**Background**

Ambulance and mountain-rescue services want to put first-aid supplies beside a casualty before a crew arrives. They need a medical delivery drone: an electric quadcopter that carries one box, leaves it behind and flies home. They already stock and charge one battery type and want to keep it.

**Goals**

- Carry 600 g of supplies, up to 5 litres, with single items up to 120 mm wide and 50 mm thick. The box stays with the casualty.
- Hover for 24 minutes with that load.
- Full thrust of at least 1.7 times the take-off weight, for gusts.
- Let the box go within 1 s of a radio command, and keep hold of it if power fails.
- Let a person stop the rotors, whatever the software does, while hanging the box.

**Constraints**

- Take-off mass under 6 kg.
- Turning rotors stay within a 1.4 m circle.
- For transport, without battery lead or box, it fits a case 220 mm deep inside.
- Standing on level ground, the hanging box clears it by at least 15 mm.
- It survives landings at 1 m/s and flies in light rain.
- Battery, supplied by the user: 222 x 78 x 60 mm, 1.5 kg, 22.2 V, 12 Ah, with an XT90 socket in one long side.
- 200 aircraft a year.
- Cost to make: 2,500 euros without battery.
- The maker is a small sheet-metal and machining shop. It has no composite lay-up, and any forming tool must pay for itself over a few hundred aircraft.

The designer's answer:

**What the load and the pack demand**

I allow 4.4 kg for the aircraft with battery and empty box, so take-off is at 5.0 kg, or 49 N. Each rotor then lifts 12.3 N in hover. The pack holds 22.2 V x 12 Ah = 266 Wh.

The other load cases are:

- Box: with its contents it weighs about 0.8 kg, or 8 N. I design the release for 30 N to cover jerks.
- Legs: one foot catches on landing and takes the whole weight sideways, 50 N at the end of the leg.

**Rotor size against the 1.4 m circle**

Large, slow rotors save power, so I start from the circle. Propellers of 457 mm on a motor diagonal of 790 mm sweep 1,247 mm. Ideal hover power is 4 x 68 W = 272 W. At 57% overall efficiency that is 480 W, and 24 minutes take 192 Wh, 72% of the pack.

Propellers of 381 mm would need about 480 x 18/15 = 576 W and 87% of the pack, which leaves too little reserve. With the same gap to the canopy in plan, propellers of 559 mm would need a circle of about 1,450 mm.

The motors are bought outrunners of 250 rpm/V, driving directly. Full throttle is 4,700 rpm and takes 0.55 N m, which is the motor's rating; its peak is 0.7 N m. I expect 24.5 N per rotor there. Scaled with speed squared, hover comes at about 3,300 rpm.

Each blade turns on a 4 mm bolt shoulder held in a milled hub below and a laser-cut cap above. At full speed a blade pulls with about 380 N, so the bolt is supported on both sides.

**A frame that is also the cable duct**

I weigh three frames:

- Tube arms clamped between plates need a clamp at every root, and a slipped clamp tilts a rotor.
- Bought carbon skins are light, but each pair carries hours of someone else's lay-up, which the cost aim can't bear.
- Two pressed aluminium skins, bonded at a lap seam, need one tool each and take minutes per part.

I choose the pressed skins, in 1.2 mm 5052-H32. They weigh about 0.7 kg; in steel of the same thickness they would add some 1.3 kg and break the 6 kg limit.

The arms are box sections 28 mm wide and 18 mm deep. Full thrust bends the straight arm with 24.5 N x 190 mm = 4.7 N m, only about 10 MPa. Landing and vibration set the thickness. I estimate that the arms ring at 70 Hz, against 55 Hz in hover.

Milled tip blocks, laser-cut root ribs and turned spacers hold the skins apart where screws clamp them. Spigots, tabs and screws keep these pieces in place while the adhesive cures. The hatch in the upper skin is nearly round, so that the hub stays stiff in twist.

**Stacking battery, latch and box**

The heights under the frame add up to the leg length: 70 mm for the battery bay, 2 mm for the tray, 40 mm for latch and ring, 16 mm of loop, 182 mm of box and 68 mm of air make 378 mm. The air leaves room for a badly packed box, which hangs tilted.

The tray is 2 mm sheet, and its rear edge is folded up as a battery stop. The pack overhangs the tray at the front, so its middle lies 9 mm ahead of centre. The box hangs 20 mm behind and 20 mm left of centre. Fore and aft, 0.8 kg x 20 mm balances 1.5 kg x 9 mm and the servo. Sideways, the servo offsets only part of the box. Dropping the box shifts the centre of mass by about 5 mm, which the rotors trim out.

**Letting go without holding on**

An electromagnet drops the box when power fails, or needs a second device to prevent that. A servo-driven hook puts the box's weight on the gears. I use a 3 mm pin through a steel ring. Two fingers carry the pin on either side of a 7 mm gap, so the weight acts across its travel and can't open it. At 30 N the pin sees 30 x 7/4 = 53 N mm, or 20 MPa.

A standard servo turns an 11 mm crank through 90 degrees and draws the pin 15.6 mm. I allow 15 N for friction. The servo's rated 0.3 N m gives 27 N at mid-stroke, where the crank's lever is longest. At 400 degrees a second the move takes 0.23 s.

The body that holds servo, shaft and fingers is printed in nylon powder: one piece replaces several brackets, and 200 a year don't repay a mould. The pin holes and shaft bearing are reamed afterwards.

**Legs for a 220 mm case**

Fixed legs make the aircraft about 447 mm tall. Removable legs would fit the case but can be left behind. I fold them inward by 72 degrees, which leaves about 201 mm from foot to canopy.

A plain hinge would rattle, so a threaded collar on each leg wedges its cone into the milled bracket. Six turns free it. With 50 N at the foot, the end of the leg's knuckle sees 50 N x 329 mm = 16.5 N m. Its 0.95 mm wall alone would carry that at 295 MPa. This is above the yield of 6061, so the knuckle is 7075. The leg is a bought carbon tube, 8 by 6 mm, with a moulded rubber foot. The same 16.5 N m brings about 480 MPa in the tube, so it needs a bending test.

**Electronics, leads and rain**

Motor leads run inside the arms and come up through the hatch to speed controllers on the upper skin. The power board sits in the hub, and the flight controller above it on a deck. Board and ballast plate weigh 85 g on four dampers of 0.6 N/mm, so they ring at 27 Hz, half the hover frequency.

A latching button under the hub enables a gate in all four throttle lines. Open, it stops the rotors and leaves the servo live for hanging the box.

A vacuum-formed ASA canopy on a foam gasket covers the electronics and lets the satellite signal through. Its tool costs far less than an injection mould. Five 4 mm holes drain the hub floor.

**A box to leave behind**

The box is folded from 1 mm card, with a separate lid and a 0.5 mm wrap. A webbing loop runs from the ring through the lid to a beech batten glued to the floor, so the lid carries nothing while the box hangs level.

**Assembly and service**

The frame is bonded first. Motors follow with their brackets, then speed controllers and power board. Tray with release, and deck with flight controller, are built aside and screwed on. Legs, canopy and propellers follow, then battery and box. Four screws open the canopy. The pack slides out forward once its two straps and plug are undone.

**Check against the brief**

- Supplies: met. The box holds about 5.7 litres. The mouth is 144 mm square, with about 60 mm on each side of the loop.
- 24 minutes: to be tested; 72% of the pack by calculation.
- Thrust: to be tested. 4 x 24.5 N is 2.0 times the weight, but it rests on the blade's shape and needs a bench run.
- Mass: met, at 5.0 kg; wiring may add about 0.1 kg.
- Rotor circle: met, 1,247 mm.
- Case depth: met, about 201 mm folded; at 72 degrees, 10 mm more leg adds only 3 mm.
- Release time: to be tested. 0.23 s of servo travel leaves 0.77 s for radio and controller. Hold without power: met. With all supplies in one corner, the box can tilt until its lid leans on the release, so the drop must be tested that way too.
- Rotor stop: to be tested. The button's gate cuts all four throttle signals outside the software, but the speed controllers must then stop their motors.
- Ground clearance: met, 68 mm with the box level and 20 mm at the worst tilt. With only 20 mm under the level box, a centre of mass more than about 5 mm off centre could bring a corner closer than 15 mm. However the box is packed, it hangs from the hole in its lid, and no corner can be further below the hole's edge than the straight line between them. Across, that is 12 mm + 129 mm = 141 mm, and down 182 mm, so the line measures 230 mm. A corner thus sinks by 48 mm at most.
- Landing at 1 m/s: to be tested. I estimate 140 MPa in the skins against a yield of 190 MPa.
- Light rain: to be tested. Motors and servo are unsealed and outside the canopy. So is the box; if its wet floor can't hold the load, it needs coated card.
- Battery: met in size; pad, pack and crossed straps fill 68 of the bay's 70 mm, and the lead has an XT90 plug. Full throttle takes up to 68 A, so the user must still confirm the pack's current limit.
- Cost: not costed. Pressed skins, the formed canopy, the printed release body and the card box serve it. Quotes must show whether it stays within 2,500 euros and whether the forming tools pay for themselves over a few hundred aircraft.

One more weakness: on the way to full throttle the rotors pass the arms' 70 Hz at 4,200 rpm. That stays open. Both speeds rest on estimates, so the arms' ringing and the hover speed must be measured on the first aircraft. If the arms shake in hover or on the way to full throttle, they must be made deeper, to ring well above full throttle's 78 Hz.

design.py (build123d, millimetres) builds the pieces and their assembly, and ends with product, the parts list, where each made piece names the folder of its shop programs. Its other words: bodies: what moves as one, the first standing still; joins: how the copies of a body hold; joints: a tree, each at 0 in the pose drawn; stops: copies that meet at the end of a range; loops: pins that close a linkage; order: each copy with the way it comes from, and how far; show: about six seconds of the product at work; yearly: how many are made in a year; spec: the ratings, loads, sizes and flows of such a product; drives: what moves each axis; tools: tool points with their payload; balances: it walks, flies, swims or balances; harnesses: wires and cables with their ends, holds and runs, cut to length. Part 1 of 2:

FILE: design.py
"""Medical delivery quadcopter. Airframe sizes: X forward, Y to the left, Z up from the frame's underside."""
import math

from build123d import *


# ---- Layout
GROUND = 378  # frame's underside above the floor
HEADING = -45
MOTOR_R = 395
ARMS = (-45, -135, 135, 45)  # rotors 1 to 4: front right, rear right, rear left, front left
HANDS = (1, -1, 1, -1)  # 1 turns anticlockwise from above
PROP_ANGLES = (77, 2, 21, 39)  # from each arm
M3, M3_CLEAR, M3_LOOSE, M3_SINK, M4_CLEAR, CLINCH_HOLE, WASHER3, WASHER4 = 3, 3.4, 3.6, 6.72, 4.2, 4.2, 0.5, 0.8
BOND, SEAM, EDGE = 0.05, 0.2, 0.3  # glue lines of machined and of pressed faces; lead-in chamfer
RUNNING, DRILL_POINT = 0.03, 0.6  # play taken off a shaft; height of a drill's point over its radius

# ---- Frame
SKIN = 1.2
HUB, FLARE, ARM_W, ARM_H, TIP_R = 120, 120, 28, 18, 420
KEEL, KEEL_R = 5, 3  # chamfer along the lower edges, and its blends
LIP, LIP_R, RIM_H, DRAFT = 7, 3, ARM_H - 0.5, 2  # lap seam; the draft leads the lip in, and adhesive fills the seam to the rim
HATCH = (150, 150, 65)  # nearly round, so that the hub stays stiff in twist
CORE_Z = SKIN + BOND
CORE_H = ARM_H - 2 * CORE_Z
SPIGOT_D, SPIGOT_H, SPIGOT_HOLE = 5, 1.1, 5.2  # tip blocks and spacers stand in holes of the skins while the adhesive cures
RIB_R0, RIB_R1, RIB_W = 68, 162, 6
RIB_SCREW_R, CANOPY_SCREW_R, TIE_R = 124, 152, 76
RIB_WINDOWS, RIB_EYE = ((101, 34), (138, 16)), 7  # middle and length; their height, and the eye for a cable tie
RIB_TAB, RIB_SLOT = (78, 6), (9, RIB_W + SEAM, 1)  # middle and length of the tab that clocks a rib; its slot in the lower skin
TAP_DEPTH, DRILL_DEPTH = 8, 10.5
BLOCK_X = (-17, TIP_R - MOTOR_R - 1)  # its end lies just inside the skins
BLOCK_W = ARM_W - 4 * (SKIN + SEAM)  # the gaps beside it drain the arm
BLOCK_WINDOWS = ((0, 18), (19, 6.5))  # middle and length
WINDOW_W, BLOCK_CORNER, BLOCK_CHAMFERS = 15, 3, (3, 1.2)
SPACER_D = 10
DRAIN_D, DRAINS = 4, ((110, 0), (0, 110), (-110, 0), (0, -110), (0, 0))  # the hub's floor runs dry at any tilt
LEAD_R, GROMMET = 338, (6, 13, 17)  # bore, hole, flange; the plugs pass the bare hole
RELIEF, POWER_HOLE = (12.4, 20, 23), (-27, 53)  # strain relief of the battery lead
SERVO_HOLE, TRAY_HOLE = (26, -48), (6, -52)
BUTTON_AT, BUTTON_D = (0, 64), 8  # in the gap between the left rotors
LAMP_X, LAMP_Z, LAMP_D = 50, 9, 3  # below the lap seam
SOCKET_R, SOCKET_PITCH, SOCKET_BLOCK = 266, 16, (22, 12, 6)  # base of the arm's antenna
COAX_BORE, COAX_BUSH = 4.5, 6.5  # a collar on it lines the pigtail's hole in the skin

# ---- Canopy: height, half width, half length over the arms, corner radius
CANOPY = ((0, 117, 146, 12), (12, 114.5, 140, 19), (24, 112, 131, 29), (35, 108, 120, 40), (42, 101, 109, 47), (46, 90, 96, 45), (48, 76, 81, 40))
CANOPY_WALL, BRIM, BRIM_R, BRIM_HOLE, GASKET_T = 1.2, 1, 158, 4, 4
SEAL_GAP, LIMITER_D = 2.5, 6  # foam is drawn free: squeezed 37%, and 25% over the lower skin's rim
CANOPY_Z = ARM_H + SEAL_GAP
MOUNT_X, MOUNT_Y, MOUNT_H, MOUNT_WALL = (-5, 37), (-122, -107, -95), 19, 3.5
MOUNT_BOSS = (14, 2.5)  # diameter and height of the boss round each jack
JACK_WELL, WELL_LEAD = 8.3, 0.5  # flats and lead-in of the pocket that keeps a jack's 8 mm hexagon from turning
MOUNT_SCREWS = ((-1, -100), (16, -100))
ANTENNA_X, ANTENNA_Z, SMA, SMA_PITCH, SMA_HOLE = (5, 27), 28, 6.35, 0.706, 6.5  # SMA, 1/4-36 UNS
JACK_Y = MOUNT_Y[0] + MOUNT_WALL - MOUNT_BOSS[1]
NOTCH_SEAL_Y = (-119, -109)

# ---- Motor: 24 slots, 28 poles
PLATE_D, PLATE_T, PLATE_EYE = 34, 3, 8
MOTOR_LONG, MOTOR_CROSS = ((-12.5, 0), (12.5, 0)), ((0, -9.5), (0, 9.5))  # 19 x 25 motor pattern
MOTOR_D, MOTOR_H, BASE_H, SHAFT_D = 54, 23, 7, 4
STACK_R, STACK_H, SLOTS, POLES, AIR_GAP = 23, 8, 24, 28, 0.4
RING_Z, BEARING_Z, RING_GROOVE, RIM_VENTS = (4, 17), (2, 12), 8.5, 12
MOTOR_Z, LEAD_EXIT = ARM_H + PLATE_T, 28

# ---- Propeller, 18 x 6.1 inches: radius, chord, thickness, blade angle
BLADE = ((24, 11, 5.6, 0), (30, 12, 5.2, 5), (42, 20, 4.4, 17), (60, 34, 3.7, 21), (85, 41, 3.2, 16), (120, 38, 2.7, 12),
         (160, 31, 2.2, 9), (200, 22, 1.6, 7), (220, 16, 1.3, 6.5), (228.5, 8, 1, 6))
CAMBER, CAMBER_R = 0.035, 42  # arch of the sections over their chord, from this radius outward
BLADE_R, ROOT_D, ROOT_T = 18, 14, 6
YOKE_L, YOKE_W, YOKE_T, BOSS_L, CAP_T, BOLT_HOLE = 50, 14, 2.5, 20, 2.5, 3.2
ROOT_BOLT, ROOT_HOLE = ((4, 12), (M3, 7), (7, 1.5)), 4.1  # diameter and length of shoulder, thread and head; the shoulder spans hub, blade and cap
YOKE_H = YOKE_T + ROOT_T + 2 * WASHER4
HUB_SCREWS, BLADE_BOLTS = ((-6, 0), (6, 0)), ((-BLADE_R, 0), (BLADE_R, 0))  # propeller seat: 4 pilot, two M3 at 12
PILOT = SHAFT_D + 0.03

# ---- Legs, from the motor's axis
PIVOT_X, PIVOT_Z, FOLD = -7, -16, 72
PIVOT_D, BRACKET_W, BRACKET_T, BRACKET_H, BRACKET_R, HEEL_X = 5, 18, 3, 28, 3, -17
PIVOT_BOLT = ((PIVOT_D, BRACKET_W), (4, 8), (9, 4))  # diameter and length of shoulder, thread and head
SLANT_X = HEEL_X - (BRACKET_H - BRACKET_T) / math.tan(math.radians(FOLD))  # the inboard face is square to the folded leg
BRACKET = ((SLANT_X, 0), (SLANT_X, -BRACKET_T), (HEEL_X, -BRACKET_H), (6, -BRACKET_H), (6, -BRACKET_T), (17, -BRACKET_T), (17, 0))
FORK, FORK_R, STOP_X = 9.2, 2.6, -17
KNUCKLE_D, KNUCKLE_W, KNUCKLE_L, KNUCKLE_TAIL, SOCKET_DEPTH = 12, 9, 33, (10.6, 10), 16
FLATS_L = 15.5  # from the pivot: the flats clear the bracket's heel and end above the socket
WEB_X = PIVOT_X + KNUCKLE_D / 2
# A collar on the knuckle's M12 x 1 thread is turned by hand: its nose wedges into a cone under the bracket, or clamps the folded leg on the inboard face.
LOCK_PITCH, LOCK_THREAD, UNLOCK = 1, (-8.5, -25), 6 * 360
LOCK_RELIEF = 1  # the collar's mouth is bored free of thread so deep, and its nose seats before it meets the knuckle's run-out
LOCK_PLAY = 0.08  # off the diameters of the knuckle's thread (6g), so that the collar spins freely with both anodised
COLLAR_D, COLLAR_L, COLLAR_BAND, COLLAR_END = 18, 16, 8, 14
NOSE_D, NOSE_ANGLE, NOSE_IN, SEAT_DEPTH = 13.6, 60, 2.5, 10
NOSE_SLOPE = math.tan(math.radians(NOSE_ANGLE / 2))
NOSE_L, SEAT_R = (COLLAR_D - NOSE_D) / 2 / NOSE_SLOPE, NOSE_D / 2 + NOSE_IN * NOSE_SLOPE
LEG_D, LEG_WALL, FOOT_D, FOOT_H, FOOT_SOLE = 8, 1, 10.5, 22, 3
LEG_L = GROUND + PIVOT_Z - KNUCKLE_L + SOCKET_DEPTH - FOOT_SOLE
STOP_Z = PIVOT_Z + (KNUCKLE_D / 2 + (STOP_X - PIVOT_X) * math.cos(math.radians(FOLD))) / math.sin(math.radians(FOLD))

# ---- Battery bay
BAY_H, STANDOFF_D = 70, 7
STANDOFFS = [(x, y) for x in (83, -83) for y in (-56, 56)]
TRAY_X, TRAY_W, TRAY_T, TRAY_CORNER, TRAY_BEND = (-104, 98), 144, 2, 16, 2
WALL_W, WALL_H, WALL_CORNER, WALL_WINDOW = 108, 56, 10, (70, 26, 8)
TRAY_Z = -BAY_H - TRAY_T
STRAP_W, STRAP_T, STRAP_SLOT, FRONT_SLOT, SIDE_SLOT = 16, 2, (26, 4), 75, (45, 41)
PAD, PAD_X = (160, 72, 4), -14
BATTERY, BATTERY_R = (222, 78, 60), 4
BATTERY_X, BATTERY_Z = TRAY_X[0] + TRAY_T, -BAY_H + PAD[2]
OUTLET, OUTLET_WELL, OUTLET_CORE = (40, BATTERY[1] / 2, -38), (10.4, 10.2, 21.4), (8, 10.2, 19)  # XT90 socket, sunk into the left side so that the pack slides out past the lead

# ---- Release: a standard servo, 40 x 20, holes 48 x 10, 25-tooth spline
SERVO_X, SERVO_Y, SERVO_Z, SERVO_SEAT, SERVO_EAR = 47, (-68, -30), -85, -38.5, 2.5
SERVO_SCREWS = [(SERVO_X + x, SERVO_Z + z) for x in (-24, 24) for z in (-5, 5)]
CRANK_X, CRANK_R, CRANK_T, CRANK_ENDS, SWING = SERVO_X - 10, 11, 6, (6.5, 5), 90
AXLE_D, AXLE_Y, CRANK_BORE = 6, -22, 6.1  # bright bar, h9
DIMPLE_D, DIMPLE_DEPTH, SET_L = 3.1, 1.5, 5  # each set screw stands in a flat-bottomed dimple, which places its hub and drives it even if the screw is slack
AXLE_HOLE, SPLINE_D, SPLINE_END, COUPLER_WEB = 6.2, 5.9, SERVO_Y[1] + 4.5, 1.5
LINK_L, LINK_W, LINK_T, LINK_EYE, SHOULDER = 18.5, 8, 1.5, 4.05, 2
LATCH, LATCH_Z = (-20, 20), -94.5  # opposite the servo and the battery's overhang
PIN_D, PIN_L, PIN_HOLE = 3, 35, 3.2  # shut, 5.2 in the far finger; open, 3.4 inside the near one
HEAD_W, HEAD_X, PIN_SEAT, PIN_GRIP = 8, (-10, 4), 5.5, 0.02
FINGERS, FINGER_W, LUG_Y, BODY_T = ((-32, -23.5), (-16.5, -2)), 12, (1, 7.5), 6
TUNNEL, VEE = (STRAP_W + 3, STRAP_T + 1.4), (20, 9.5)  # width and height of the strap's way, and of the seat that centres the ring on the pin
BODY_SCREWS = ((70, -21), (23, -21), (-28, 32), (18, 32))
CRANK_Y = LATCH[1] - HEAD_W / 2 - SHOULDER - CRANK_T
AXLE_L = CRANK_Y + CRANK_T - AXLE_Y
SET_Y = (AXLE_Y + 4, CRANK_Y + CRANK_T / 2)
SET_TIP = AXLE_D / 2 - DIMPLE_DEPTH
THROW = CRANK_R * math.sin(math.radians(SWING / 2))
CRANK_PIN = (CRANK_X - THROW, SERVO_Z - CRANK_R * math.cos(math.radians(SWING / 2)))
LINK_SLOPE = math.asin((CRANK_PIN[1] - LATCH_Z) / LINK_L)
WRIST_X = CRANK_PIN[0] - LINK_L * math.cos(LINK_SLOPE)

# ---- First-aid box
BOX, BOX_Z, BOX_TURN, CARD, PAPER = 182, 68, 16, 1, 0.5  # badly packed, the box tilts and a corner sinks by up to 48
BOX_MOUTH, BOX_EYE, FLAP_GAP, GLUE_TAB, TAPE = 144, 24, 0.5, (20, 172), (170, 24, 0.2)
BOX_SIDE, CREASE = BOX - 2 * PAPER, 2 * CARD
INNER_FLAPS, INNER_SIDE = BOX - CARD - 2 * BOND, BOX_SIDE - 2 * (CARD + 2 * BOND)
TOGGLE, LOOP_W, LOOP_T = (140, 20, 6), 8, 1  # a batten on the box's floor takes the load to the loop
TOGGLE_GROOVE = (LOOP_W + 2, LOOP_T + 0.5)
RING_BORE, RING_WIRE = 16, 3
HANG_Z = LATCH_Z + (PIN_D - RING_BORE) / 2

# ---- Avionics
BOARD_T, BOARD_HOLE, BOARD_CORNER = 1.6, 3.2, 2
POWER_BOARD, STANDOFF_H = (96, 60), 6
POWER_SCREWS = [(x, y) for x in (-43, 43) for y in (-25, 25)]
INLET_AT, INLET_PITCH, SENSE_PLUG, SERVO_PLUG, OUTLETS = (-31, 10), 14, (28, 25), (27, -24), ((9, -22), (-9, -22), (-9, 22), (9, 22))
INLET_HOLE = 4.8  # for AWG8
CONTROLLER, PORT_EDGE, PORT_END = (76, 56), 24.6, 34.6
CONTROLLER_SCREWS = [(x, y) for x in (-32.5, 32.5) for y in (-22.5, 22.5)]
PORTS = {"M1": (14, -PORT_EDGE, ("PWM1", "GND")), "M2": (-14, -PORT_EDGE, ("PWM2", "GND")), "M3": (-14.5, PORT_EDGE, ("PWM3", "GND")), "M4": (14.5, PORT_EDGE, ("PWM4", "GND")),
         "power": (-3.8, PORT_EDGE, ("+5V", "+5V", "CURRENT", "VOLTAGE", "SERVO", "GND", "GND")),
         "GNSS": (PORT_END, -8, ("+5V", "GNSS_TX", "GNSS_RX", "SCL", "SDA", "GND")), "radio": (-PORT_END, 8, ("+5V", "RADIO_TX", "RADIO_RX", "GND")),
         "RC": (-PORT_END, -6, ("+5V", "RC_TX", "RC_RX", "GND")), "safety": (6.9, PORT_EDGE, ("SAFETY", "GND")), "lamp": (-5.5, -PORT_EDGE, ("LAMP_A", "LAMP_K"))}
# Board and ballast plate, 85 g, ring on four hollow balls of 0.6 N/mm at 27 Hz upright and 16 Hz sideways, against 55 Hz in hover.
DAMPERS = [(x, y) for x in (-22.5, 22.5) for y in (-20, 20)]
DAMPER_D, DAMPER_H, DAMPER_WALL, DAMPER_NECK, DAMPER_SEAT, DAMPER_BORE = 15, 9, 0.8, 6.5, 9, 3.5
BALLAST_T = 1.5
DECK, DECK_CORNER, DECK_WINDOW, POST_H = (178, 76, 2), 6, (26, 48), 16
POSTS = [(x, y) for x in (-83, 83) for y in (-30, 30)]
DECK_Z = ARM_H + POST_H
DECK_TOP = DECK_Z + DECK[2]
BALLAST_Z = DECK_TOP + DAMPER_H
CONTROLLER_Z = BALLAST_Z + STANDOFF_H
ESC, ESC_AT = (42, 24, 9), ((59, -83), (-59, -83), (-59, 83), (59, 83))  # on the upper skin: dry, and in reach with the canopy off
RADIO, RADIO_AT = (22, 48, 10), (-99, 0)  # on the upper skin
RECEIVER, RECEIVER_AT = (16, 28, 7), (-68, -14)  # on the deck
GNSS, GNSS_AT = (36, 36, 12), (68, 0)

UP = (Align.CENTER, Align.CENTER, Align.MIN)
CUT = Mode.SUBTRACT
ACROSS = Plane(origin=(0, 0, 0), x_dir=(1, 0, 0), z_dir=(0, 1, 0))  # its Z is the airframe's Y, its Y points down


# ---- Features
def block(xs, ys, zs, mode=Mode.ADD):
    with Locations((sum(xs) / 2, sum(ys) / 2, sum(zs) / 2)):
        Box(abs(xs[1] - xs[0]), abs(ys[1] - ys[0]), abs(zs[1] - zs[0]), mode=mode)


def rod(d, z0, z1, at=((0, 0),), mode=Mode.ADD, plane=Plane.XY):
    with Locations(*[plane.location * Pos(u, v, min(z0, z1)) for u, v in at]):
        Cylinder(d / 2, abs(z1 - z0), align=UP, mode=mode)


def bore(d, z0, z1, at=((0, 0),), plane=Plane.XY):
    rod(d, z0, z1, at, CUT, plane)


def turned(*profile, mode=Mode.ADD, plane=Plane.XY):
    """Revolves (radius, height) points about the plane's normal."""
    with BuildSketch(Plane(plane.origin, plane.x_dir, -plane.y_dir), mode=Mode.PRIVATE) as section:
        Polygon(*profile, align=None)
    revolve(section.sketch, Axis(plane.origin, plane.z_dir), mode=mode)


def tapped(at, out):
    """A blind M3 hole with the tap drill's run-out."""
    turned((0, 0), (M3 / 2, 0), (M3 / 2, -TAP_DEPTH), (1.25, -TAP_DEPTH), (1.25, -DRILL_DEPTH), (0, -DRILL_DEPTH - 1.25 * DRILL_POINT), mode=CUT, plane=Plane(at, z_dir=out))


def hexagon(flats, z0, z1, mode=Mode.ADD, at=((0, 0),), plane=Plane.XY):
    with BuildSketch(plane.offset(z0), mode=Mode.PRIVATE) as section:
        with Locations(*at):
            RegularPolygon(flats / 2, 6, major_radius=False)
    extrude(section.sketch, z1 - z0, mode=mode)


def slab(length, width, corner, z0, z1, at=(0, 0), mode=Mode.ADD):
    with BuildSketch(Plane.XY.offset(z0), mode=Mode.PRIVATE) as section:
        with Locations(at):
            RectangleRounded(length, width, corner)
    extrude(section.sketch, z1 - z0, mode=mode)


def lever_plan(hub, eye, length):
    """Two circles on X, of these radii, and their tangents."""
    lean = math.asin((hub - eye) / length)
    s, c = math.sin(lean), math.cos(lean)
    with BuildSketch(mode=Mode.PRIVATE) as plan:
        Circle(hub)
        with Locations((length, 0)):
            Circle(eye)
        Polygon((hub * s, -hub * c), (length + eye * s, -eye * c), (length + eye * s, eye * c), (hub * s, hub * c), align=None)
    return plan.sketch


def on_arm(angle, r, side=0):
    c, s = math.cos(math.radians(angle)), math.sin(math.radians(angle))
    return r * c - side * s, r * s + side * c


def on_arms(*radii):
    return [on_arm(a, r) for a in ARMS for r in radii]


# ---- Frame
SOCKET_SCREWS = [on_arm(ARMS[1], SOCKET_R + s * SOCKET_PITCH / 2) for s in (-1, 1)]
TIP_BOLTS = on_arms(*[MOTOR_R + x for x, _ in MOTOR_LONG])
LOWER_HOLES = ((SPIGOT_HOLE, TIP_BOLTS + STANDOFFS), (M3_CLEAR, on_arms(RIB_SCREW_R)), (CLINCH_HOLE, POWER_SCREWS + SOCKET_SCREWS), (COAX_BUSH + SEAM, [on_arm(ARMS[1], SOCKET_R)]),
               (GROMMET[1], [SERVO_HOLE]), (RELIEF[1], [POWER_HOLE]), (BUTTON_D + 0.2, [BUTTON_AT]), (DRAIN_D, DRAINS))
UPPER_HOLES = ((SPIGOT_HOLE, STANDOFFS), (M3_CLEAR, TIP_BOLTS + on_arms(CANOPY_SCREW_R)), (CLINCH_HOLE, POSTS + list(MOUNT_SCREWS)), (GROMMET[1], on_arms(LEAD_R)))
LAMP_HOLE = LAMP_D + 0.2


def frame_plan(inset=0, reach=TIP_R):
    """The X in plan: a square hub that flares into four arms."""
    with BuildSketch(mode=Mode.PRIVATE) as plan:
        Rectangle(2 * (HUB - inset), 2 * (HUB - inset))
        for angle in ARMS[:2]:
            Rectangle(2 * reach, ARM_W - 2 * inset, rotation=angle)
        fillet([v for v in plan.vertices() if math.hypot(v.X, v.Y) < 2 * HUB], FLARE + inset)
    return plan.sketch


def side_edges(part, low, high, reach):
    """The level edges along the sides, between those heights."""
    return [e for e in part.edges() if low - 0.5 < (e @ 0).Z < high + 0.5 and abs((e @ 0).Z - (e @ 1).Z) < 1e-3 and math.hypot((e @ 0.5).X, (e @ 0.5).Y) < reach - 1]


def lower_form(inset, top, reach):
    keel = KEEL - inset * (2 - math.sqrt(2))
    with BuildPart() as form:
        extrude(frame_plan(inset, reach).moved(Pos(0, 0, inset)), top - inset)
        walls = [f for f in form.faces() if abs(f.normal_at().Z) < 0.5 and math.hypot(f.center().X, f.center().Y) < reach - 1]
        draft(walls, Plane.XY.offset(ARM_H - LIP), -DRAFT)
        chamfer(side_edges(form, inset, inset, reach), keel)
        fillet(side_edges(form, inset, inset + keel, reach), KEEL_R - inset)
    return form.part


def upper_form(inset, bottom, reach):
    with BuildPart() as form:
        extrude(frame_plan(SKIN + SEAM + inset, reach).moved(Pos(0, 0, bottom)), ARM_H - inset - bottom)
        fillet(side_edges(form, ARM_H - inset, ARM_H, reach), LIP_R - inset)
    return form.part


def make_lower_skin():
    with BuildPart() as skin:
        add(lower_form(0, RIM_H, TIP_R))
        add(lower_form(SKIN, ARM_H + 1, TIP_R + 1), mode=CUT)
        for d, places in LOWER_HOLES:
            bore(d, 0, SKIN, places)
        with BuildSketch():
            with PolarLocations(RIB_TAB[0], len(ARMS), ARMS[0]):
                RectangleRounded(*RIB_SLOT)
        extrude(amount=SKIN, mode=CUT)
        bore(LAMP_HOLE, -HUB - 1, -HUB + 3, [(LAMP_X, -LAMP_Z)], ACROSS)
    return skin.part


def make_upper_skin():
    with BuildPart() as skin:
        add(upper_form(0, ARM_H - LIP, TIP_R))
        add(upper_form(SKIN, ARM_H - LIP - 1, TIP_R + 1), mode=CUT)
        slab(*HATCH, ARM_H - SKIN, ARM_H, mode=CUT)
        for d, places in UPPER_HOLES:
            bore(d, ARM_H - SKIN, ARM_H, places)
    return skin.part


def make_tip_block():
    with BuildPart() as tip:
        block(BLOCK_X, (-BLOCK_W / 2, BLOCK_W / 2), (0, CORE_H))
        chamfer(tip.edges().filter_by(Axis.X).group_by(Axis.Z)[0], BLOCK_CHAMFERS[0])
        chamfer(tip.edges().filter_by(Axis.X).group_by(Axis.Z)[-1], BLOCK_CHAMFERS[1])
        for x, length in BLOCK_WINDOWS:
            slab(length, WINDOW_W, BLOCK_CORNER, 0, CORE_H, (x, 0), CUT)
        rod(SPIGOT_D, -SPIGOT_H, 0, MOTOR_LONG)
        bore(M3_CLEAR, -SPIGOT_H, CORE_H, MOTOR_LONG)
    return tip.part


def rib_side():
    with BuildSketch(mode=Mode.PRIVATE) as side:
        with Locations(((RIB_R0 + RIB_R1) / 2, CORE_H / 2)):
            Rectangle(RIB_R1 - RIB_R0, CORE_H)
        fillet(side.vertices().group_by(Axis.X)[0], 3)
        with Locations((RIB_TAB[0], 0)):
            Rectangle(RIB_TAB[1], 2 * SPIGOT_H)
        for r, length in RIB_WINDOWS:
            with Locations((r, CORE_H / 2)):
                SlotOverall(length, RIB_EYE, mode=CUT)
        with Locations((TIE_R, CORE_H / 2)):
            Circle(RIB_EYE / 2, mode=CUT)
    return side.sketch


def make_root_rib():
    with BuildPart() as rib:
        extrude(Plane.XZ * rib_side(), RIB_W / 2, both=True)
        tapped((RIB_SCREW_R, 0, 0), (0, 0, -1))
        tapped((CANOPY_SCREW_R, 0, CORE_H), (0, 0, 1))
    return rib.part


def make_frame_spacer():
    with BuildPart() as spacer:
        rod(SPIGOT_D, -CORE_Z, CORE_H + CORE_Z)  # flush with the skins, so that washer and standoff bear on it
        chamfer(spacer.edges().filter_by(GeomType.CIRCLE), EDGE)
        rod(SPACER_D, 0, CORE_H)
        bore(M3_CLEAR, -CORE_Z, CORE_H + CORE_Z)
    return spacer.part


def make_motor_plate():
    with BuildPart() as plate:
        rod(PLATE_D, 0, PLATE_T)
        bore(PLATE_EYE, 0, PLATE_T)
        bore(M3_CLEAR, 0, PLATE_T, MOTOR_LONG)
        with Locations(*[Pos(x, y) * Rot(180, 0, 0) for x, y in MOTOR_CROSS]):
            CounterSinkHole(M3_CLEAR / 2, M3_SINK / 2, counter_sink_angle=90)  # ISO 10642
    return plate.part


def make_socket_block():
    length, width, height = SOCKET_BLOCK
    with BuildPart() as base:
        slab(length, width, 3, -height, 0)
        chamfer(base.edges().group_by(Axis.Z)[0], 0.8)
        rod(COAX_BUSH, 0, 2 * SKIN)
        bore(COAX_BORE, -height, 2 * SKIN)
        chamfer(base.edges().group_by(Axis.Z)[-1], EDGE)
        bore(2.9, -height, 0, [(s * SOCKET_PITCH / 2, 0) for s in (-1, 1)])
    return base.part


# ---- Canopy
def canopy_section(z, half, over_arm, corner, inset=0):
    with BuildSketch(Plane.XY.offset(z), mode=Mode.PRIVATE) as section:
        Rectangle(2 * (half - inset), 2 * (half - inset))
        Rectangle(2 * (over_arm - inset), 2 * (over_arm - inset), rotation=45, mode=Mode.INTERSECT)
        fillet(section.vertices(), corner - inset)
    return section.sketch


def dome(inset):
    """The canopy's outside, or with an inset its inside."""
    with BuildPart() as form:
        loft([canopy_section(z - inset * (z / CANOPY[-1][0]) ** 2, *rest, inset) for z, *rest in CANOPY])
    return form.part


def brim_plan(inset, reach):
    with BuildSketch(mode=Mode.PRIVATE) as plan:
        add(frame_plan(inset))
        Rectangle(2 * reach, 2 * reach, rotation=45, mode=Mode.INTERSECT)
        fillet([v for v in plan.vertices() if math.hypot(v.X, v.Y) > reach], 8)
    return plan.sketch


def make_canopy():
    with BuildPart() as canopy:
        extrude(brim_plan(-BRIM, BRIM_R), CANOPY_WALL)
        add(dome(0))
        add(dome(CANOPY_WALL), mode=CUT)
        bore(BRIM_HOLE, 0, CANOPY_WALL, on_arms(CANOPY_SCREW_R))  # room for the plastic to grow
        block((MOUNT_X[0] - SEAL_GAP, MOUNT_X[1] + SEAL_GAP), (MOUNT_Y[0] - 5, MOUNT_Y[1]), (-1, MOUNT_H), CUT)
    return canopy.part


def make_canopy_gasket():
    with BuildPart() as gasket:
        extrude(brim_plan(0, BRIM_R - 1), GASKET_T)
        extrude(canopy_section(*CANOPY[0], 6), GASKET_T, mode=CUT)
        bore(LIMITER_D, 0, GASKET_T, on_arms(CANOPY_SCREW_R))
        block(MOUNT_X, (MOUNT_Y[0], MOUNT_Y[2]), (0, GASKET_T), CUT)
    return gasket.part


def make_antenna_mount():
    with BuildPart() as mount:
        block(MOUNT_X, MOUNT_Y[:2], (0, MOUNT_H))
        fillet(mount.edges().group_by(Axis.Y)[0].sort_by(Axis.Z)[1:], 1.5)
        block((MOUNT_X[0] + MOUNT_WALL, MOUNT_X[1] - MOUNT_WALL), (MOUNT_Y[0] + MOUNT_WALL, MOUNT_Y[1]), (MOUNT_WALL, MOUNT_H - MOUNT_WALL), CUT)
        block(MOUNT_X, MOUNT_Y[1:], (0, MOUNT_WALL))
        bore(M3_CLEAR, 0, MOUNT_WALL, MOUNT_SCREWS)
        jacks, face = [(x, ARM_H - ANTENNA_Z) for x in ANTENNA_X], MOUNT_Y[0] - MOUNT_BOSS[1]
        rod(MOUNT_BOSS[0], face, MOUNT_Y[0], jacks, plane=ACROSS)
        hexagon(JACK_WELL, JACK_Y, MOUNT_Y[1], CUT, jacks, ACROSS)
        back = mount.faces().sort_by_distance((sum(MOUNT_X) / 2, MOUNT_Y[0] + MOUNT_WALL, MOUNT_H / 2))[0]
        chamfer([e for mouth in back.inner_wires() for e in mouth.edges()], WELL_LEAD)
        bore(SMA_HOLE, face, JACK_Y, jacks, ACROSS)
    return mount.part


# ---- Propeller hub
def make_propeller_hub():
    with BuildPart() as hub:
        with BuildSketch():
            SlotOverall(YOKE_L, YOKE_W)
        extrude(amount=YOKE_T)
        Box(BOSS_L, YOKE_W, YOKE_H, align=UP)
        bore(BOLT_HOLE, 0, YOKE_H, HUB_SCREWS)
        bore(ROOT_HOLE, 0, YOKE_T, BLADE_BOLTS)
        with Locations(Rot(180, 0, 0)):
            CounterSinkHole(PILOT / 2, PILOT / 2 + EDGE, counter_sink_angle=90)
    return hub.part


def make_propeller_cap():
    with BuildPart() as cap:
        with BuildSketch():
            SlotOverall(YOKE_L, YOKE_W)
            Circle(M4_CLEAR / 2, mode=CUT)
        extrude(amount=CAP_T)
        bore(M3_CLEAR, 0, CAP_T, HUB_SCREWS)
        bore(ROOT_HOLE, 0, CAP_T, BLADE_BOLTS)
    return cap.part


# ---- Legs
def bracket_side():
    with BuildSketch(Plane.XZ, mode=Mode.PRIVATE) as side:
        Polygon(*BRACKET, align=None)
        fillet([v for v in side.vertices() if v.Y < 0 and v.X < BRACKET[-1][0]], BRACKET_R)
    return side.sketch


def make_leg_bracket():
    with BuildPart() as bracket:
        extrude(bracket_side(), BRACKET_W / 2, both=True)
        slab(WEB_X - STOP_X, FORK, FORK_R, -BRACKET_H, -BRACKET_T, ((WEB_X + STOP_X) / 2, 0), CUT)
        slab(40, FORK, FORK_R, -BRACKET_H, STOP_Z, (WEB_X - 20, 0), CUT)  # its floor stops the folded leg
        turned((0, 0), (SEAT_R, 0), (SEAT_R - SEAT_DEPTH * NOSE_SLOPE, SEAT_DEPTH), (0, SEAT_DEPTH), mode=CUT, plane=Plane((PIVOT_X, 0, -BRACKET_H)))
        bore(M3_CLEAR, -BRACKET_T, 0, MOTOR_LONG)
        bore(PIVOT_D, -BRACKET_W, BRACKET_W, [(PIVOT_X, -PIVOT_Z)], ACROSS)
    return bracket.part


def make_leg_knuckle():
    r, seat, (neck, tail) = KNUCKLE_D / 2, LEG_D / 2 + BOND, (d / 2 for d in KNUCKLE_TAIL)
    with BuildPart() as knuckle:
        with BuildSketch(Plane.XZ):
            with BuildLine():
                Polyline((0, r), (0, SOCKET_DEPTH - KNUCKLE_L), (seat, SOCKET_DEPTH - KNUCKLE_L), (seat, EDGE - KNUCKLE_L), (seat + EDGE, -KNUCKLE_L),
                         (tail, -KNUCKLE_L), (neck, LOCK_THREAD[1]), (r, LOCK_THREAD[1] + r - neck), (r, 0))
                CenterArc((0, 0), r, 0, 90)
            make_face()
        revolve()
        bore(KNUCKLE_D, r - 1, r)
        for side in (-1, 1):
            block((-r, r), (side * KNUCKLE_W / 2, side * KNUCKLE_D), (-FLATS_L, r), CUT)
        bore(PIVOT_D, -r, r, plane=ACROSS)
    return knuckle.part


def make_lock_collar():
    with BuildPart() as collar:
        turned((KNUCKLE_D / 2, 0), (NOSE_D / 2, 0), (COLLAR_D / 2, -NOSE_L), (COLLAR_D / 2, -COLLAR_BAND), (COLLAR_END / 2, -COLLAR_L), (KNUCKLE_D / 2, -COLLAR_L))
    return collar.part


def make_leg():
    with BuildPart() as leg:
        rod(LEG_D, 0, LEG_L)
        bore(LEG_D - 2 * LEG_WALL, 0, LEG_L)
    return leg.part


def foot_form():
    with BuildPart() as form:
        turned((0, 0), (FOOT_D / 2, 0), (FOOT_D / 2 + 0.2, FOOT_H), (0, FOOT_H))
        fillet(form.edges().group_by(Axis.Z)[0], 3)
    return form.part


def make_foot():
    with BuildPart() as foot:
        add(foot_form())
        turned((0, FOOT_H), (LEG_D / 2, FOOT_H), (LEG_D / 2 - 0.2, FOOT_SOLE), (0, FOOT_SOLE), mode=CUT)  # the taper grips the leg
    return foot.part


# ---- Battery bay
def make_bay_standoff():
    with BuildPart() as standoff:
        rod(STANDOFF_D, 0, BAY_H)
        chamfer(standoff.edges().filter_by(GeomType.CIRCLE), EDGE)
        tapped((0, 0, 0), (0, 0, -1))
        tapped((0, 0, BAY_H), (0, 0, 1))
    return standoff.part


def tray_floor():
    rear = TRAY_X[0] + TRAY_T + TRAY_BEND
    with BuildSketch(mode=Mode.PRIVATE) as floor:
        with Locations(((rear + TRAY_X[1]) / 2 + 1, 0)):
            RectangleRounded(TRAY_X[1] - rear - 2, TRAY_W, TRAY_CORNER)
        with Locations((rear + 2, 0)):
            Rectangle(4, WALL_W)
        with Locations((FRONT_SLOT, 0)):
            SlotOverall(*STRAP_SLOT, rotation=90, mode=CUT)
        with GridLocations(2 * SIDE_SLOT[0], 2 * SIDE_SLOT[1], 2, 2):
            SlotOverall(*STRAP_SLOT, mode=CUT)
        for d, places in ((M3_LOOSE, STANDOFFS), (CLINCH_HOLE, BODY_SCREWS), (GROMMET[1], [TRAY_HOLE])):
            with Locations(*places):
                Circle(d / 2, mode=CUT)
    return floor.sketch


def tray_wall():
    """The rear wall above its bend, with Y upward."""
    height = WALL_H - TRAY_T - TRAY_BEND
    with BuildSketch(mode=Mode.PRIVATE) as wall:
        with Locations((0, height / 2)):
            Rectangle(WALL_W, height)
            RectangleRounded(*WALL_WINDOW, mode=CUT)
        fillet(wall.vertices().group_by(Axis.Y)[-1], WALL_CORNER)
    return wall.sketch


def make_tray():
    outer = TRAY_T + TRAY_BEND
    with BuildPart() as tray:
        extrude(tray_floor(), TRAY_T)
        with BuildSketch(Plane.YZ.offset(TRAY_X[0] + outer)):
            Rectangle(WALL_W, TRAY_T, align=(Align.CENTER, Align.MIN))
        revolve(axis=Axis((TRAY_X[0] + outer, 0, outer), (0, 1, 0)), revolution_arc=90)
        extrude(Plane((TRAY_X[0], 0, outer), (0, 1, 0), (1, 0, 0)) * tray_wall(), TRAY_T)
    return tray.part


def make_battery_pad():
    with BuildPart() as pad:
        slab(*PAD[:2], 6, 0, PAD[2], (PAD_X, 0))
        bore(16, 0, PAD[2], BODY_SCREWS)
    return pad.part


# ---- Release
def make_release_body():
    top, under = TRAY_Z, TRAY_Z - BODY_T
    x0, x1, front = SERVO_X - 29, SERVO_X + 29, SERVO_Y[1] - 0.5
    with BuildPart() as body:
        with BuildSketch(Plane.XY.offset(under)) as base:
            Polygon((x0, SERVO_SEAT), (x1, SERVO_SEAT), (x1, -14), (46, -14), (46, 26), (26, 37), (-34, 37), (-34, 10), (x0, 10), align=None)
            fillet([v for v in base.vertices() if v.Y > SERVO_SEAT], 2)
        extrude(amount=BODY_T)
        block((x0, x1), (-TUNNEL[0] / 2, TUNNEL[0] / 2), (top - TUNNEL[1], top), CUT)
        block((x0, x1), (SERVO_SEAT, front), (SERVO_Z - 13.5, top))
        fillet(body.edges().filter_by(Axis.Y).group_by(Axis.Z)[0], 3)
        block((SERVO_X - 20.3, SERVO_X + 20.3), (SERVO_SEAT, front + 1), (SERVO_Z - 10.3, top), CUT)
        bore(4, SERVO_SEAT, front, [(x, -z) for x, z in SERVO_SCREWS], ACROSS)
        block((CRANK_X - FINGER_W / 2, CRANK_X + FINGER_W / 2), LUG_Y, (SERVO_Z, under))
        rod(FINGER_W, *LUG_Y, [(CRANK_X, -SERVO_Z)], plane=ACROSS)
        turned((0, LUG_Y[0]), (AXLE_HOLE / 2, LUG_Y[0]), (AXLE_HOLE / 2, LUG_Y[1] - 0.5), (AXLE_HOLE / 2 + 0.5, LUG_Y[1]), (0, LUG_Y[1]),
               mode=CUT, plane=Plane((CRANK_X, 0, SERVO_Z), z_dir=(0, 1, 0)))
        with BuildSketch(Plane.YZ.offset(FINGERS[0][1])):
            with Locations((LATCH[1], under - VEE[1] / 2)):
                Rectangle(*VEE)
            with Locations((LATCH[1], LATCH_Z)):
                Rectangle(RING_BORE + 2 * RING_WIRE, RING_BORE + 2 * RING_WIRE, rotation=45, mode=CUT)
        extrude(amount=FINGERS[1][0] - FINGERS[0][1])
        for span in FINGERS:
            block(span, (LATCH[1] - FINGER_W / 2, LATCH[1] + FINGER_W / 2), (LATCH_Z, under))
            rod(FINGER_W, *span, [(LATCH[1], LATCH_Z)], plane=Plane.YZ)
            turned((0, span[0]), (PIN_HOLE / 2, span[0]), (PIN_HOLE / 2, span[1] - 0.6), (PIN_HOLE / 2 + 0.6, span[1]), (0, span[1]),
                   mode=CUT, plane=Plane((0, LATCH[1], LATCH_Z), z_dir=(1, 0, 0)))
        bore(M3_CLEAR, under, top, BODY_SCREWS)
    return body.part


def make_release_shaft():
    with BuildPart() as shaft:
        rod(AXLE_D, 0, AXLE_L)
        bore(DIMPLE_D, SET_TIP, AXLE_D, [(0, y - AXLE_Y) for y in SET_Y], Plane.YZ)
    return shaft.part


def make_release_crank():
    with BuildPart() as crank:
        extrude(lever_plan(*CRANK_ENDS, CRANK_R), CRANK_T)
        bore(CRANK_BORE, 0, CRANK_T)
        bore(M3, 0, CRANK_T, [(CRANK_R, 0)])
        bore(M3, 0, CRANK_ENDS[0] + 1, [(0, CRANK_T / 2)], Plane.XZ)
    return crank.part


def make_release_link():
    with BuildPart() as link:
        with BuildSketch():
            SlotCenterPoint((LINK_L / 2, 0), (LINK_L, 0), LINK_W)
        extrude(amount=LINK_T)
        bore(LINK_EYE, 0, LINK_T, [(0, 0), (LINK_L, 0)])
    return link.part


def make_pin_head():
    seat, half = (PIN_D - PIN_GRIP) / 2, HEAD_W / 2
    with BuildPart() as head:
        block(HEAD_X, (-half, half), (-half, half))
        bore(M3, -half, half, plane=ACROSS)
        turned((0, 0), (seat + EDGE, 0), (seat, EDGE), (seat, PIN_SEAT + 1), (0, PIN_SEAT + 1.9), mode=CUT, plane=Plane.YZ.offset(HEAD_X[0]))
    return head.part


# ---- Avionics
def make_deck():
    with BuildPart() as deck:
        slab(*DECK[:2], DECK_CORNER, 0, DECK[2])
        slab(*DECK_WINDOW, DECK_CORNER, 0, DECK[2], mode=CUT)
        bore(M3_LOOSE, 0, DECK[2], POSTS)
        bore(DAMPER_NECK, 0, DECK[2], DAMPERS)
    return deck.part


def make_ballast_plate():
    with BuildPart() as plate:
        slab(*CONTROLLER, BOARD_CORNER, 0, BALLAST_T)
        bore(DAMPER_NECK, 0, BALLAST_T, DAMPERS)
        bore(CLINCH_HOLE, 0, BALLAST_T, CONTROLLER_SCREWS)
    return plate.part


def circuit_board(size, holes, wire_holes=()):
    with BuildPart() as board:
        slab(*size, BOARD_CORNER, 0, BOARD_T)
        bore(BOARD_HOLE, 0, BOARD_T, holes)
        if wire_holes:
            bore(INLET_HOLE, 0, BOARD_T, wire_holes)
    return board.part


def make_power_board():
    return circuit_board(POWER_BOARD, POWER_SCREWS, [(INLET_AT[0] + s * INLET_PITCH / 2, INLET_AT[1]) for s in (-1, 1)])


def make_flight_controller():
    return circuit_board(CONTROLLER, CONTROLLER_SCREWS)


# ---- First-aid box
def make_box():
    with BuildPart() as box:
        for plane, height, width in ((Plane.XZ, INNER_FLAPS, INNER_SIDE), (Plane.YZ, BOX, BOX_SIDE)):  # walls with the inner flaps, then with the outer ones
            with BuildSketch(plane):
                with Locations((0, height / 2)):
                    RectangleRounded(BOX_SIDE, height, CREASE)
                    RectangleRounded(BOX_SIDE - 2 * CARD, height - 2 * CARD, CREASE - CARD, mode=CUT)
                with Locations((0, height)):
                    Rectangle(BOX_MOUTH, 4 * CARD, mode=CUT)
            extrude(amount=width / 2 - CREASE, both=True)
        with BuildSketch(Plane.XY.offset(INNER_FLAPS / 2)):  # a glue tab closes each corner
            RectangleRounded(BOX_SIDE, INNER_SIDE, CREASE)
            RectangleRounded(BOX_SIDE - 2 * CARD, INNER_SIDE - 2 * CARD, CREASE - CARD, mode=CUT)
            Rectangle(BOX_SIDE - 2 * (CREASE + GLUE_TAB[0]), BOX, mode=CUT)
        extrude(amount=GLUE_TAB[1] / 2, both=True)
    return box.part


def make_box_lid():
    with BuildPart() as lid:
        slab(BOX_SIDE - 2 * CREASE, BOX_MOUTH - 2 * FLAP_GAP, 2, 0, CARD)
        bore(BOX_EYE, 0, CARD)
    return lid.part


def make_box_tape():
    with BuildPart() as tape:
        Box(*TAPE, align=UP)
    return tape.part


def make_box_wrap():
    corner = (-BOX / 2, CARD + PAPER - BOX / 2)
    with BuildPart() as wrap:
        slab(BOX, BOX, CARD + PAPER, CREASE, BOX - CREASE)
        slab(BOX_SIDE, BOX_SIDE, CARD, 0, BOX, mode=CUT)
        block(corner, corner, (0, BOX), CUT)  # its ends meet at the near corner
    return wrap.part


def make_toggle():
    with BuildPart() as toggle:
        Box(*TOGGLE, align=UP)
        Box(TOGGLE_GROOVE[0], TOGGLE[1], TOGGLE_GROOVE[1], align=UP, mode=CUT)
    return toggle.part


def make_hanging_loop():
    """From the box's floor: a bight under the toggle, two strands with a slight twist, and a bight through the ring."""
    half, r, top = TOGGLE[1] / 2 + SEAM, RING_WIRE / 2 + SEAM, 2 * TOGGLE[2]
    rise = GROUND + HANG_Z - math.sqrt(RING_BORE ** 2 - LOOP_W ** 2) / 2 - r - BOX_Z - CARD
    low, high = Plane.XY.offset(top), Plane.XY.offset(rise).rotated((0, 0, HEADING + 90 - BOX_TURN))
    with BuildPart() as loop:
        block((-LOOP_W / 2, LOOP_W / 2), (-half - LOOP_T, half + LOOP_T), (TOGGLE_GROOVE[1] - LOOP_T, top))
        fillet(loop.edges().filter_by(Axis.X).group_by(Axis.Z)[0], LOOP_T)
        block((-LOOP_W / 2, LOOP_W / 2), (-half, half), (TOGGLE_GROOVE[1], top), CUT)
        for side in (-1, 1):
            for plane, y in ((low, half), (high, r)):
                with BuildSketch(plane), Locations((0, side * (y + LOOP_T / 2))):
                    Rectangle(LOOP_W, LOOP_T)
            loft()
        with BuildSketch(high), Locations((0, r + LOOP_T / 2)):
            Rectangle(LOOP_W, LOOP_T)
        revolve(axis=Axis(high.origin, high.x_dir), revolution_arc=180)
    return loop.part


def make_hanging_ring():
    with BuildPart() as eye:
        Torus((RING_BORE + RING_WIRE) / 2, RING_WIRE / 2, rotation=(0, 90, 0))
    return eye.part


# ---- Bought: the motor's parts, from its mounting face
def make_motor_base():
    with BuildPart() as base:
        turned((5.5, 0), (PLATE_D / 2, 0), (PLATE_D / 2, 1.5), (15, 3.5), (15, BASE_H), (7, BASE_H), (7, BEARING_Z[1] + 4), (5.5, BEARING_Z[1] + 4),
               (5.5, BEARING_Z[1]), (4.7, BEARING_Z[1]), (4.7, BEARING_Z[0] + 4), (5.5, BEARING_Z[0] + 4))
        block((-LEAD_EXIT, -14.5), (-4.5, 4.5), (0, 3.3))  # keeps the leads off the rotor
        bore(M3, 0, BASE_H, MOTOR_LONG + MOTOR_CROSS)
    return base.part


def make_motor_stator():
    with BuildPart() as stator:
        with BuildSketch(Plane.XY.offset(BASE_H)):
            Circle(STACK_R)
            Circle(STACK_R - 1, mode=CUT)
            with PolarLocations(STACK_R, SLOTS, 180 / SLOTS):
                Rectangle(4, 1.4, mode=CUT)
            Circle(15)
            with PolarLocations(18.5, SLOTS):
                Rectangle(8, 2)
            Circle(7, mode=CUT)
        extrude(amount=STACK_H)
    return stator.part


def make_motor_winding():
    with BuildPart() as coil:
        with BuildSketch(Plane.YZ.offset(15.5)):
            with Locations((0, BASE_H + STACK_H / 2)):
                SlotOverall(STACK_H + 5, 3.9, rotation=90)
                Rectangle(2, STACK_H, mode=CUT)
        extrude(amount=6.3)
    with BuildPart() as winding:
        turned((15.2, BASE_H - 2.2), (16.2, BASE_H - 2.2), (16.2, BASE_H - 1), (15.2, BASE_H - 1))  # links between the coils
        with PolarLocations(0, SLOTS):
            add(coil.part)
    return winding.part


def make_motor_rotor():
    with BuildPart() as rotor:
        with BuildSketch(Plane.XY.offset(BASE_H - 0.5)):
            with PolarLocations(STACK_R + AIR_GAP + 1.2, POLES):
                Rectangle(2.4, 4)
        extrude(amount=STACK_H + 1)
        r = MOTOR_D / 2
        turned((r - 1.5, RING_Z[0]), (r - EDGE, RING_Z[0]), (r, RING_Z[0] + EDGE), (r, RING_Z[1] - EDGE), (r - EDGE, RING_Z[1]), (r - 1.5, RING_Z[1]))
        turned((r - EDGE, RING_GROOVE - EDGE), (r, RING_GROOVE - EDGE), (r, RING_GROOVE + EDGE), (r - EDGE, RING_GROOVE + EDGE), mode=CUT)
    return rotor.part


def make_motor_bell():
    r, z = MOTOR_D / 2, RING_Z[1]
    with BuildPart() as bell:
        turned((SHAFT_D / 2, BEARING_Z[1] + 4), (3, BEARING_Z[1] + 4), (3, z), (9, z), (11, z + 3), (r - 3, z + 1), (r - 3, z), (r, z), (r, z + 1.5), (r - 2, z + 2.6),
               (13, MOTOR_H - 1.6), (10, MOTOR_H), (SHAFT_D / 2, MOTOR_H))
        with PolarLocations(18, 6):
            Cylinder(5.8, 2 * MOTOR_H, mode=CUT)  # cooling vents
        with Locations((0, 0, z)), PolarLocations(r, RIM_VENTS, 180 / RIM_VENTS):
            Box(8, 6, 2, mode=CUT)
        bore(M3, z, MOTOR_H, HUB_SCREWS)
    return bell.part


def make_motor_shaft():
    r, z, top = SHAFT_D / 2, BEARING_Z[0], MOTOR_H + 5
    with BuildPart() as shaft:
        turned((0, 0.3), (r, 0.3), (r, z - 0.65), (1.6, z - 0.65), (1.6, z), (r, z), (r, top - EDGE), (r - EDGE, top), (0, top))
    return shaft.part


def make_circlip():
    with BuildPart() as clip:
        add(ring(3.2, 7, 0.6))
        block((0, 4), (-1.35, 1.35), (0, 0.6), CUT)
    return clip.part

def blade(hand):
    """One blade along X from its bolt; hand 1 leads toward +Y."""
    foil = ((0, 0), (0.06, 0.36), (0.3, 0.62), (0.65, 0.48), (0.96, 0.12), (1, 0), (0.96, -0.08), (0.65, -0.22), (0.3, -0.38), (0.06, -0.26))
    with BuildPart() as part:
        for r, chord, thick, angle in BLADE:
            with BuildSketch(Plane.YZ.offset(r - BLADE_R)):
                arch = CAMBER * chord if r >= CAMBER_R else 0
                points = [Vector(hand * (0.45 - u) * chord, (v - 0.12) * thick - arch * (2 * u - 1) ** 2).rotate(Axis.Z, hand * angle) for u, v in foil]
                with BuildLine():
                    Spline(*points[6:], *points[:5])
                    Line(points[4], points[6])
                make_face()
        loft()
        rod(ROOT_D, -ROOT_T / 2, ROOT_T / 2)
        block((0, ROOT_D / 2 + 0.5), (-6, 6), (-ROOT_T / 2, ROOT_T / 2))
        bore(ROOT_BOLT[0][0], -ROOT_T, ROOT_T)
    return part.part


# ---- Bought: supply, radios, servo
def make_battery():
    (length, width, height), sunk = BATTERY, (Align.CENTER, Align.MAX, Align.CENTER)
    with BuildPart() as pack:
        block((BATTERY_X, BATTERY_X + length), (-width / 2, width / 2), (BATTERY_Z, BATTERY_Z + height))
        fillet(pack.edges(), BATTERY_R)
        with Locations(OUTLET):
            Box(*OUTLET_WELL, align=sunk, mode=CUT)
            Box(*OUTLET_CORE, align=sunk)
        bore(4.5, OUTLET[1] - OUTLET_CORE[1], OUTLET[1], [(OUTLET[0], side * 5.5 - OUTLET[2]) for side in (-1, 1)], ACROSS)
    return pack.part


def strap(plane, corners):
    """A closed band whose inside runs through (u, v, radius) corners."""
    with BuildPart() as band:
        with BuildSketch(plane) as section:
            Polygon(*[c[:2] for c in corners], align=None)
            for u, v, radius in corners:
                fillet(section.vertices().sort_by_distance((u, v, 0))[0], radius)
            inside = section.sketch_local
            offset(amount=STRAP_T)
            add(inside, mode=CUT)
        extrude(amount=STRAP_W / 2, both=True)
    return band.part


def make_long_strap():
    nose, top, slot = BATTERY_X + BATTERY[0], BATTERY_Z + BATTERY[2], FRONT_SLOT - STRAP_SLOT[1] / 2
    return strap(Plane.XZ, ((TRAY_X[0], TRAY_Z, TRAY_T + TRAY_BEND), (slot, TRAY_Z, 0.1), (slot, BATTERY_Z, 3), (nose, BATTERY_Z, BATTERY_R),
                            (nose, top, BATTERY_R), (TRAY_X[0], top, BATTERY_R + TRAY_T)))


def make_cross_strap():
    half, top, over = BATTERY[1] / 2, BATTERY_Z + BATTERY[2], STRAP_W / 2 + 1  # it rides over the long strap
    side = ((over, TRAY_Z - STRAP_T, 20), (half, TRAY_Z, 0.1), (half, top, BATTERY_R), (over, top + STRAP_T, 20))
    return strap(Plane.YZ, (*side, *[(-u, v, radius) for u, v, radius in side[::-1]]))


def module(size, corner):
    with BuildPart() as case:
        slab(*size[:2], corner, 0, size[2])
        chamfer(case.edges().group_by(Axis.Z)[-1], 0.6)
    return case.part


def make_speed_controller():
    with BuildPart() as esc:
        add(module(ESC, 1.5))
        with Locations((-ESC[0] / 6, 0, ESC[2])), GridLocations(0, 3, 1, 6):
            Box(ESC[0] / 2, 1.5, 4, mode=CUT)  # heat sink, beside the upright MR30 socket
    return esc.part


def make_gnss():
    with BuildPart() as gnss:
        add(module((*GNSS[:2], GNSS[2] - 4), 3))
        slab(25, 25, 2, GNSS[2] - 4, GNSS[2])  # patch antenna
    return gnss.part


def servo_section(y0, y1):
    slab(40, 20, 1.5, y0, y1)


def make_servo_cap():
    with BuildPart() as cap:
        servo_section(SERVO_Y[0], SERVO_Y[0] + 13)
        chamfer(cap.edges().group_by(Axis.Z)[0], 1)
    return cap.part


def make_servo_heat_sink():
    with BuildPart() as middle:
        servo_section(SERVO_Y[0] + 13, SERVO_Y[0] + 24)
    return middle.part


def make_servo_gear_case():
    with BuildPart() as case:
        servo_section(SERVO_Y[0] + 24, SERVO_Y[1])
        slab(54, 18, 2, SERVO_SEAT - SERVO_EAR, SERVO_SEAT)
        bore(M3_CLEAR, SERVO_SEAT - SERVO_EAR, SERVO_SEAT, [(x - SERVO_X, z - SERVO_Z) for x, z in SERVO_SCREWS])
        bore(6, SERVO_Y[1] - 8, SERVO_Y[1], [(CRANK_X - SERVO_X, 0)])
    return case.part


def make_servo_output():
    with BuildPart() as output:
        rod(SPLINE_D, SERVO_Y[1] - 8, SPLINE_END)
        bore(M3, SPLINE_END - 6, SPLINE_END)
    return output.part


def make_coupler():
    with BuildPart() as coupler:
        rod(12, SERVO_Y[1] + 1, AXLE_Y + 8)
        bore(SPLINE_D, SERVO_Y[1], SPLINE_END)
        bore(M3_CLEAR, SPLINE_END, SPLINE_END + COUPLER_WEB)
        bore(AXLE_D, SPLINE_END + COUPLER_WEB, AXLE_Y + 8)
        bore(M3, 0, 6, [(0, SET_Y[0])], Plane.YZ)
    return coupler.part


def make_sma_jack():
    with BuildPart() as jack:
        hexagon(8, -2, 0)
        rod(SMA, 0, 11)
        rod(3, -8, -2)
    return jack.part


def make_arm_antenna():
    with BuildPart() as base:
        with BuildSketch():
            SlotOverall(SOCKET_BLOCK[0] - 1, SOCKET_BLOCK[1] - 1.5)
        extrude(amount=1.5)
        bore(2.7, 0, 1.5, [(s * SOCKET_PITCH / 2, 0) for s in (-1, 1)])
        rod(3, -4, 0)
    return base.part


def make_antenna_radome():
    """The plastic cover of the arm antenna's helix."""
    with BuildPart() as radome:
        turned((0, 1.5), (5, 1.5), (4.7, 7), (3, 9.5), (2.8, 14), (0, 14))
        fillet(radome.edges().group_by(Axis.Z)[-1], 1.5)
    return radome.part


def make_antenna_plug():
    with BuildPart() as plug:
        hexagon(8, 0, 7)
        rod(7, 7, 11)
        bore(SMA, 0, 5)
    return plug.part


def make_antenna_elbow():
    with BuildPart() as elbow:
        add(make_antenna_plug())
        rod(5, 11, 14)
        block((-4, 4), (-4, 4), (14, 22))
    return elbow.part


def whip(length, root, tip, droop=0):
    with BuildPart() as stub:
        turned((0, -2), (root / 2, -2), (tip / 2, length), (0, length), plane=Plane.XY.rotated((droop, 0, 0)))
        fillet(stub.edges().filter_by(GeomType.CIRCLE).sort_by(Axis.Z)[-1], 2)
        split(bisect_by=Plane.XY)
    return stub.part


def make_lamp():
    with BuildPart() as lamp:
        turned((0, -9), (LAMP_D / 2, -9), (LAMP_D / 2, 0), (2.8, 0), (2.8, 1), (1.5, 2.5), (0, 3))
    return lamp.part


def make_button():
    with BuildPart() as button:
        turned((0, -3), (2.5, -3), (2.5, -1.5), (5, -1.5), (5.5, 0), (BUTTON_D / 2, 0), (BUTTON_D / 2, 12), (0, 12))
    return button.part


# ---- Bought: standard parts
def ring(inside, outside, height):
    with BuildPart() as part:
        rod(outside, 0, height)
        bore(inside, 0, height)
    return part.part


def grommet(size, panel):
    inner, hole, flange = (d / 2 for d in size)
    with BuildPart() as part:
        turned((inner, -0.5), (inner + 1, -1.5), (flange - 0.5, -1.5), (flange, 0), (hole, 0), (hole, panel), (flange, panel), (flange - 0.5, panel + 1.5),
               (inner + 1, panel + 1.5), (inner, panel + 0.5))
    return part.part


def make_strain_relief():
    inner, hole, flange = (d / 2 for d in RELIEF)
    with BuildPart() as bushing:
        turned((inner, -2), (inner + 1, -3), (flange, -3), (flange, 0), (hole, 0), (hole, SKIN), (hole + 0.4, SKIN), (hole - 1, 4), (inner + 1, 4), (inner, 3))
        block((0, flange), (-1.5, 1.5), (-3, 4), CUT)  # it opens to take the lead
    return bushing.part


def make_notch_seal():
    with BuildPart() as seal:
        block((MOUNT_X[0] - GASKET_T, MOUNT_X[1] + GASKET_T), NOTCH_SEAL_Y, (RIM_H + GASKET_T - ARM_H, MOUNT_H + GASKET_T))
        fillet(seal.edges().filter_by(Axis.Y).group_by(Axis.Z)[-1], SEAL_GAP)
        block(MOUNT_X, NOTCH_SEAL_Y, (0, MOUNT_H), CUT)
    return seal.part


def shank(d, length):
    turned((0, 0), (d / 2, 0), (d / 2, 0.12 * d - length), (0.38 * d, -length), (0, -length))


def cap_screw(d, length):
    head, key = {2.5: (4.5, 2), 3: (5.5, 2.5)}[d]
    with BuildPart() as screw:
        shank(d, length)
        rod(head, 0, d)
        chamfer(screw.edges().sort_by(Axis.Z)[-1], 0.25)
        hexagon(key, 0.45 * d, d, CUT)
    return screw.part


def button_screw(d, length):
    with BuildPart() as screw:
        with BuildSketch(Plane.XZ):
            with BuildLine():
                Polyline((0.42 * d, 0.55 * d), (0, 0.55 * d), (0, 0), (0.95 * d, 0), (0.95 * d, 0.08 * d))
                RadiusArc((0.42 * d, 0.55 * d), (0.95 * d, 0.08 * d), 1.2 * d)
            make_face()
        revolve()
        shank(d, length)
        hexagon(d / 2 + 0.5, 0.22 * d, d, CUT)
    return screw.part


def countersunk_screw(d, length):
    with BuildPart() as screw:
        shank(d, length)
        turned((0, 0), (1.12 * d, 0), (d / 2, -0.62 * d), (0, -0.62 * d))
        hexagon(2, -1.3, 0, CUT)
    return screw.part


def set_screw(d, length):
    with BuildPart() as screw:
        shank(d, length)
        hexagon(d / 2, -1.5, 0, CUT)
    return screw.part


def shoulder_bolt(shoulder, threaded, head):
    """From under its head; each part is a diameter and a length."""
    with BuildPart() as bolt:
        shank(threaded[0], shoulder[1] + threaded[1])
        rod(shoulder[0] - RUNNING, -shoulder[1], 0)
        rod(head[0], 0, head[1])
        chamfer(bolt.edges().sort_by(Axis.Z)[-1], EDGE)
        hexagon(threaded[0] - 1, 0.3 * head[1], head[1], CUT)
    return bolt.part


def make_shoulder_screw():
    with BuildPart() as screw:
        shank(M3, 5)
        rod(4, 0, SHOULDER)
        rod(7, SHOULDER, SHOULDER + 2.5)
        hexagon(2, SHOULDER + 1, SHOULDER + 2.5, CUT)
    return screw.part


def make_release_pin():
    with BuildPart() as pin:
        rod(PIN_D, 0, PIN_L)
        chamfer(pin.edges().filter_by(GeomType.CIRCLE), EDGE)
    return pin.part


def nut(d, flats, height, collar=0):
    with BuildPart() as part:
        hexagon(flats, 0, height)
        if collar:
            turned((0, height), (0.47 * flats, height), (0.4 * flats, collar), (0, collar))
        bore(d, 0, max(height, collar))
    return part.part


def clinch_nut(d):
    with BuildPart() as part:
        turned((d / 2, -0.9), (CLINCH_HOLE / 2, -0.9), (CLINCH_HOLE / 2, 0), (3.15, 0), (3.15, 1.5), (d / 2, 1.5))
    return part.part


def make_insert():
    with BuildPart() as insert:
        rod(4, -4, 0)
        bore(M3, -4, 0)
    return insert.part


def make_deck_post():
    with BuildPart() as post:
        hexagon(5.5, 0, POST_H)
        shank(M3, 5)
        bore(M3, POST_H - 7, POST_H)
    return post.part


def make_damper():
    inner, neck, seat = DAMPER_BORE / 2, DAMPER_NECK / 2, DAMPER_SEAT / 2
    with BuildPart() as damper:
        with BuildSketch(Plane.XZ):
            with BuildLine():
                for inset in (0, DAMPER_WALL):
                    ThreePointArc((seat, inset), (DAMPER_D / 2 - inset, DAMPER_H / 2), (seat, DAMPER_H - inset))
                for z, out, panel in ((0, -1, DECK[2]), (DAMPER_H, 1, BALLAST_T)):
                    head = ((seat, 0), (neck, 0), (neck, panel), (seat, panel), (neck, panel + 1.5), (inner, panel + 1.5), (inner, -DAMPER_WALL), (seat, -DAMPER_WALL))
                    Polyline(*[(r, z + out * height) for r, height in head])
            make_face()
        revolve()
    return damper.part


# ---- Places
FRAME = Pos(0, 0, GROUND) * Rot(0, 0, HEADING)
FLIP, TO_LEFT, TO_RIGHT = Rot(180, 0, 0), Rot(-90, 0, 0), Rot(90, 0, 0)  # Z turned down, to +Y, to -Y
ARM_AT = [FRAME * Rot(0, 0, a) for a in ARMS]
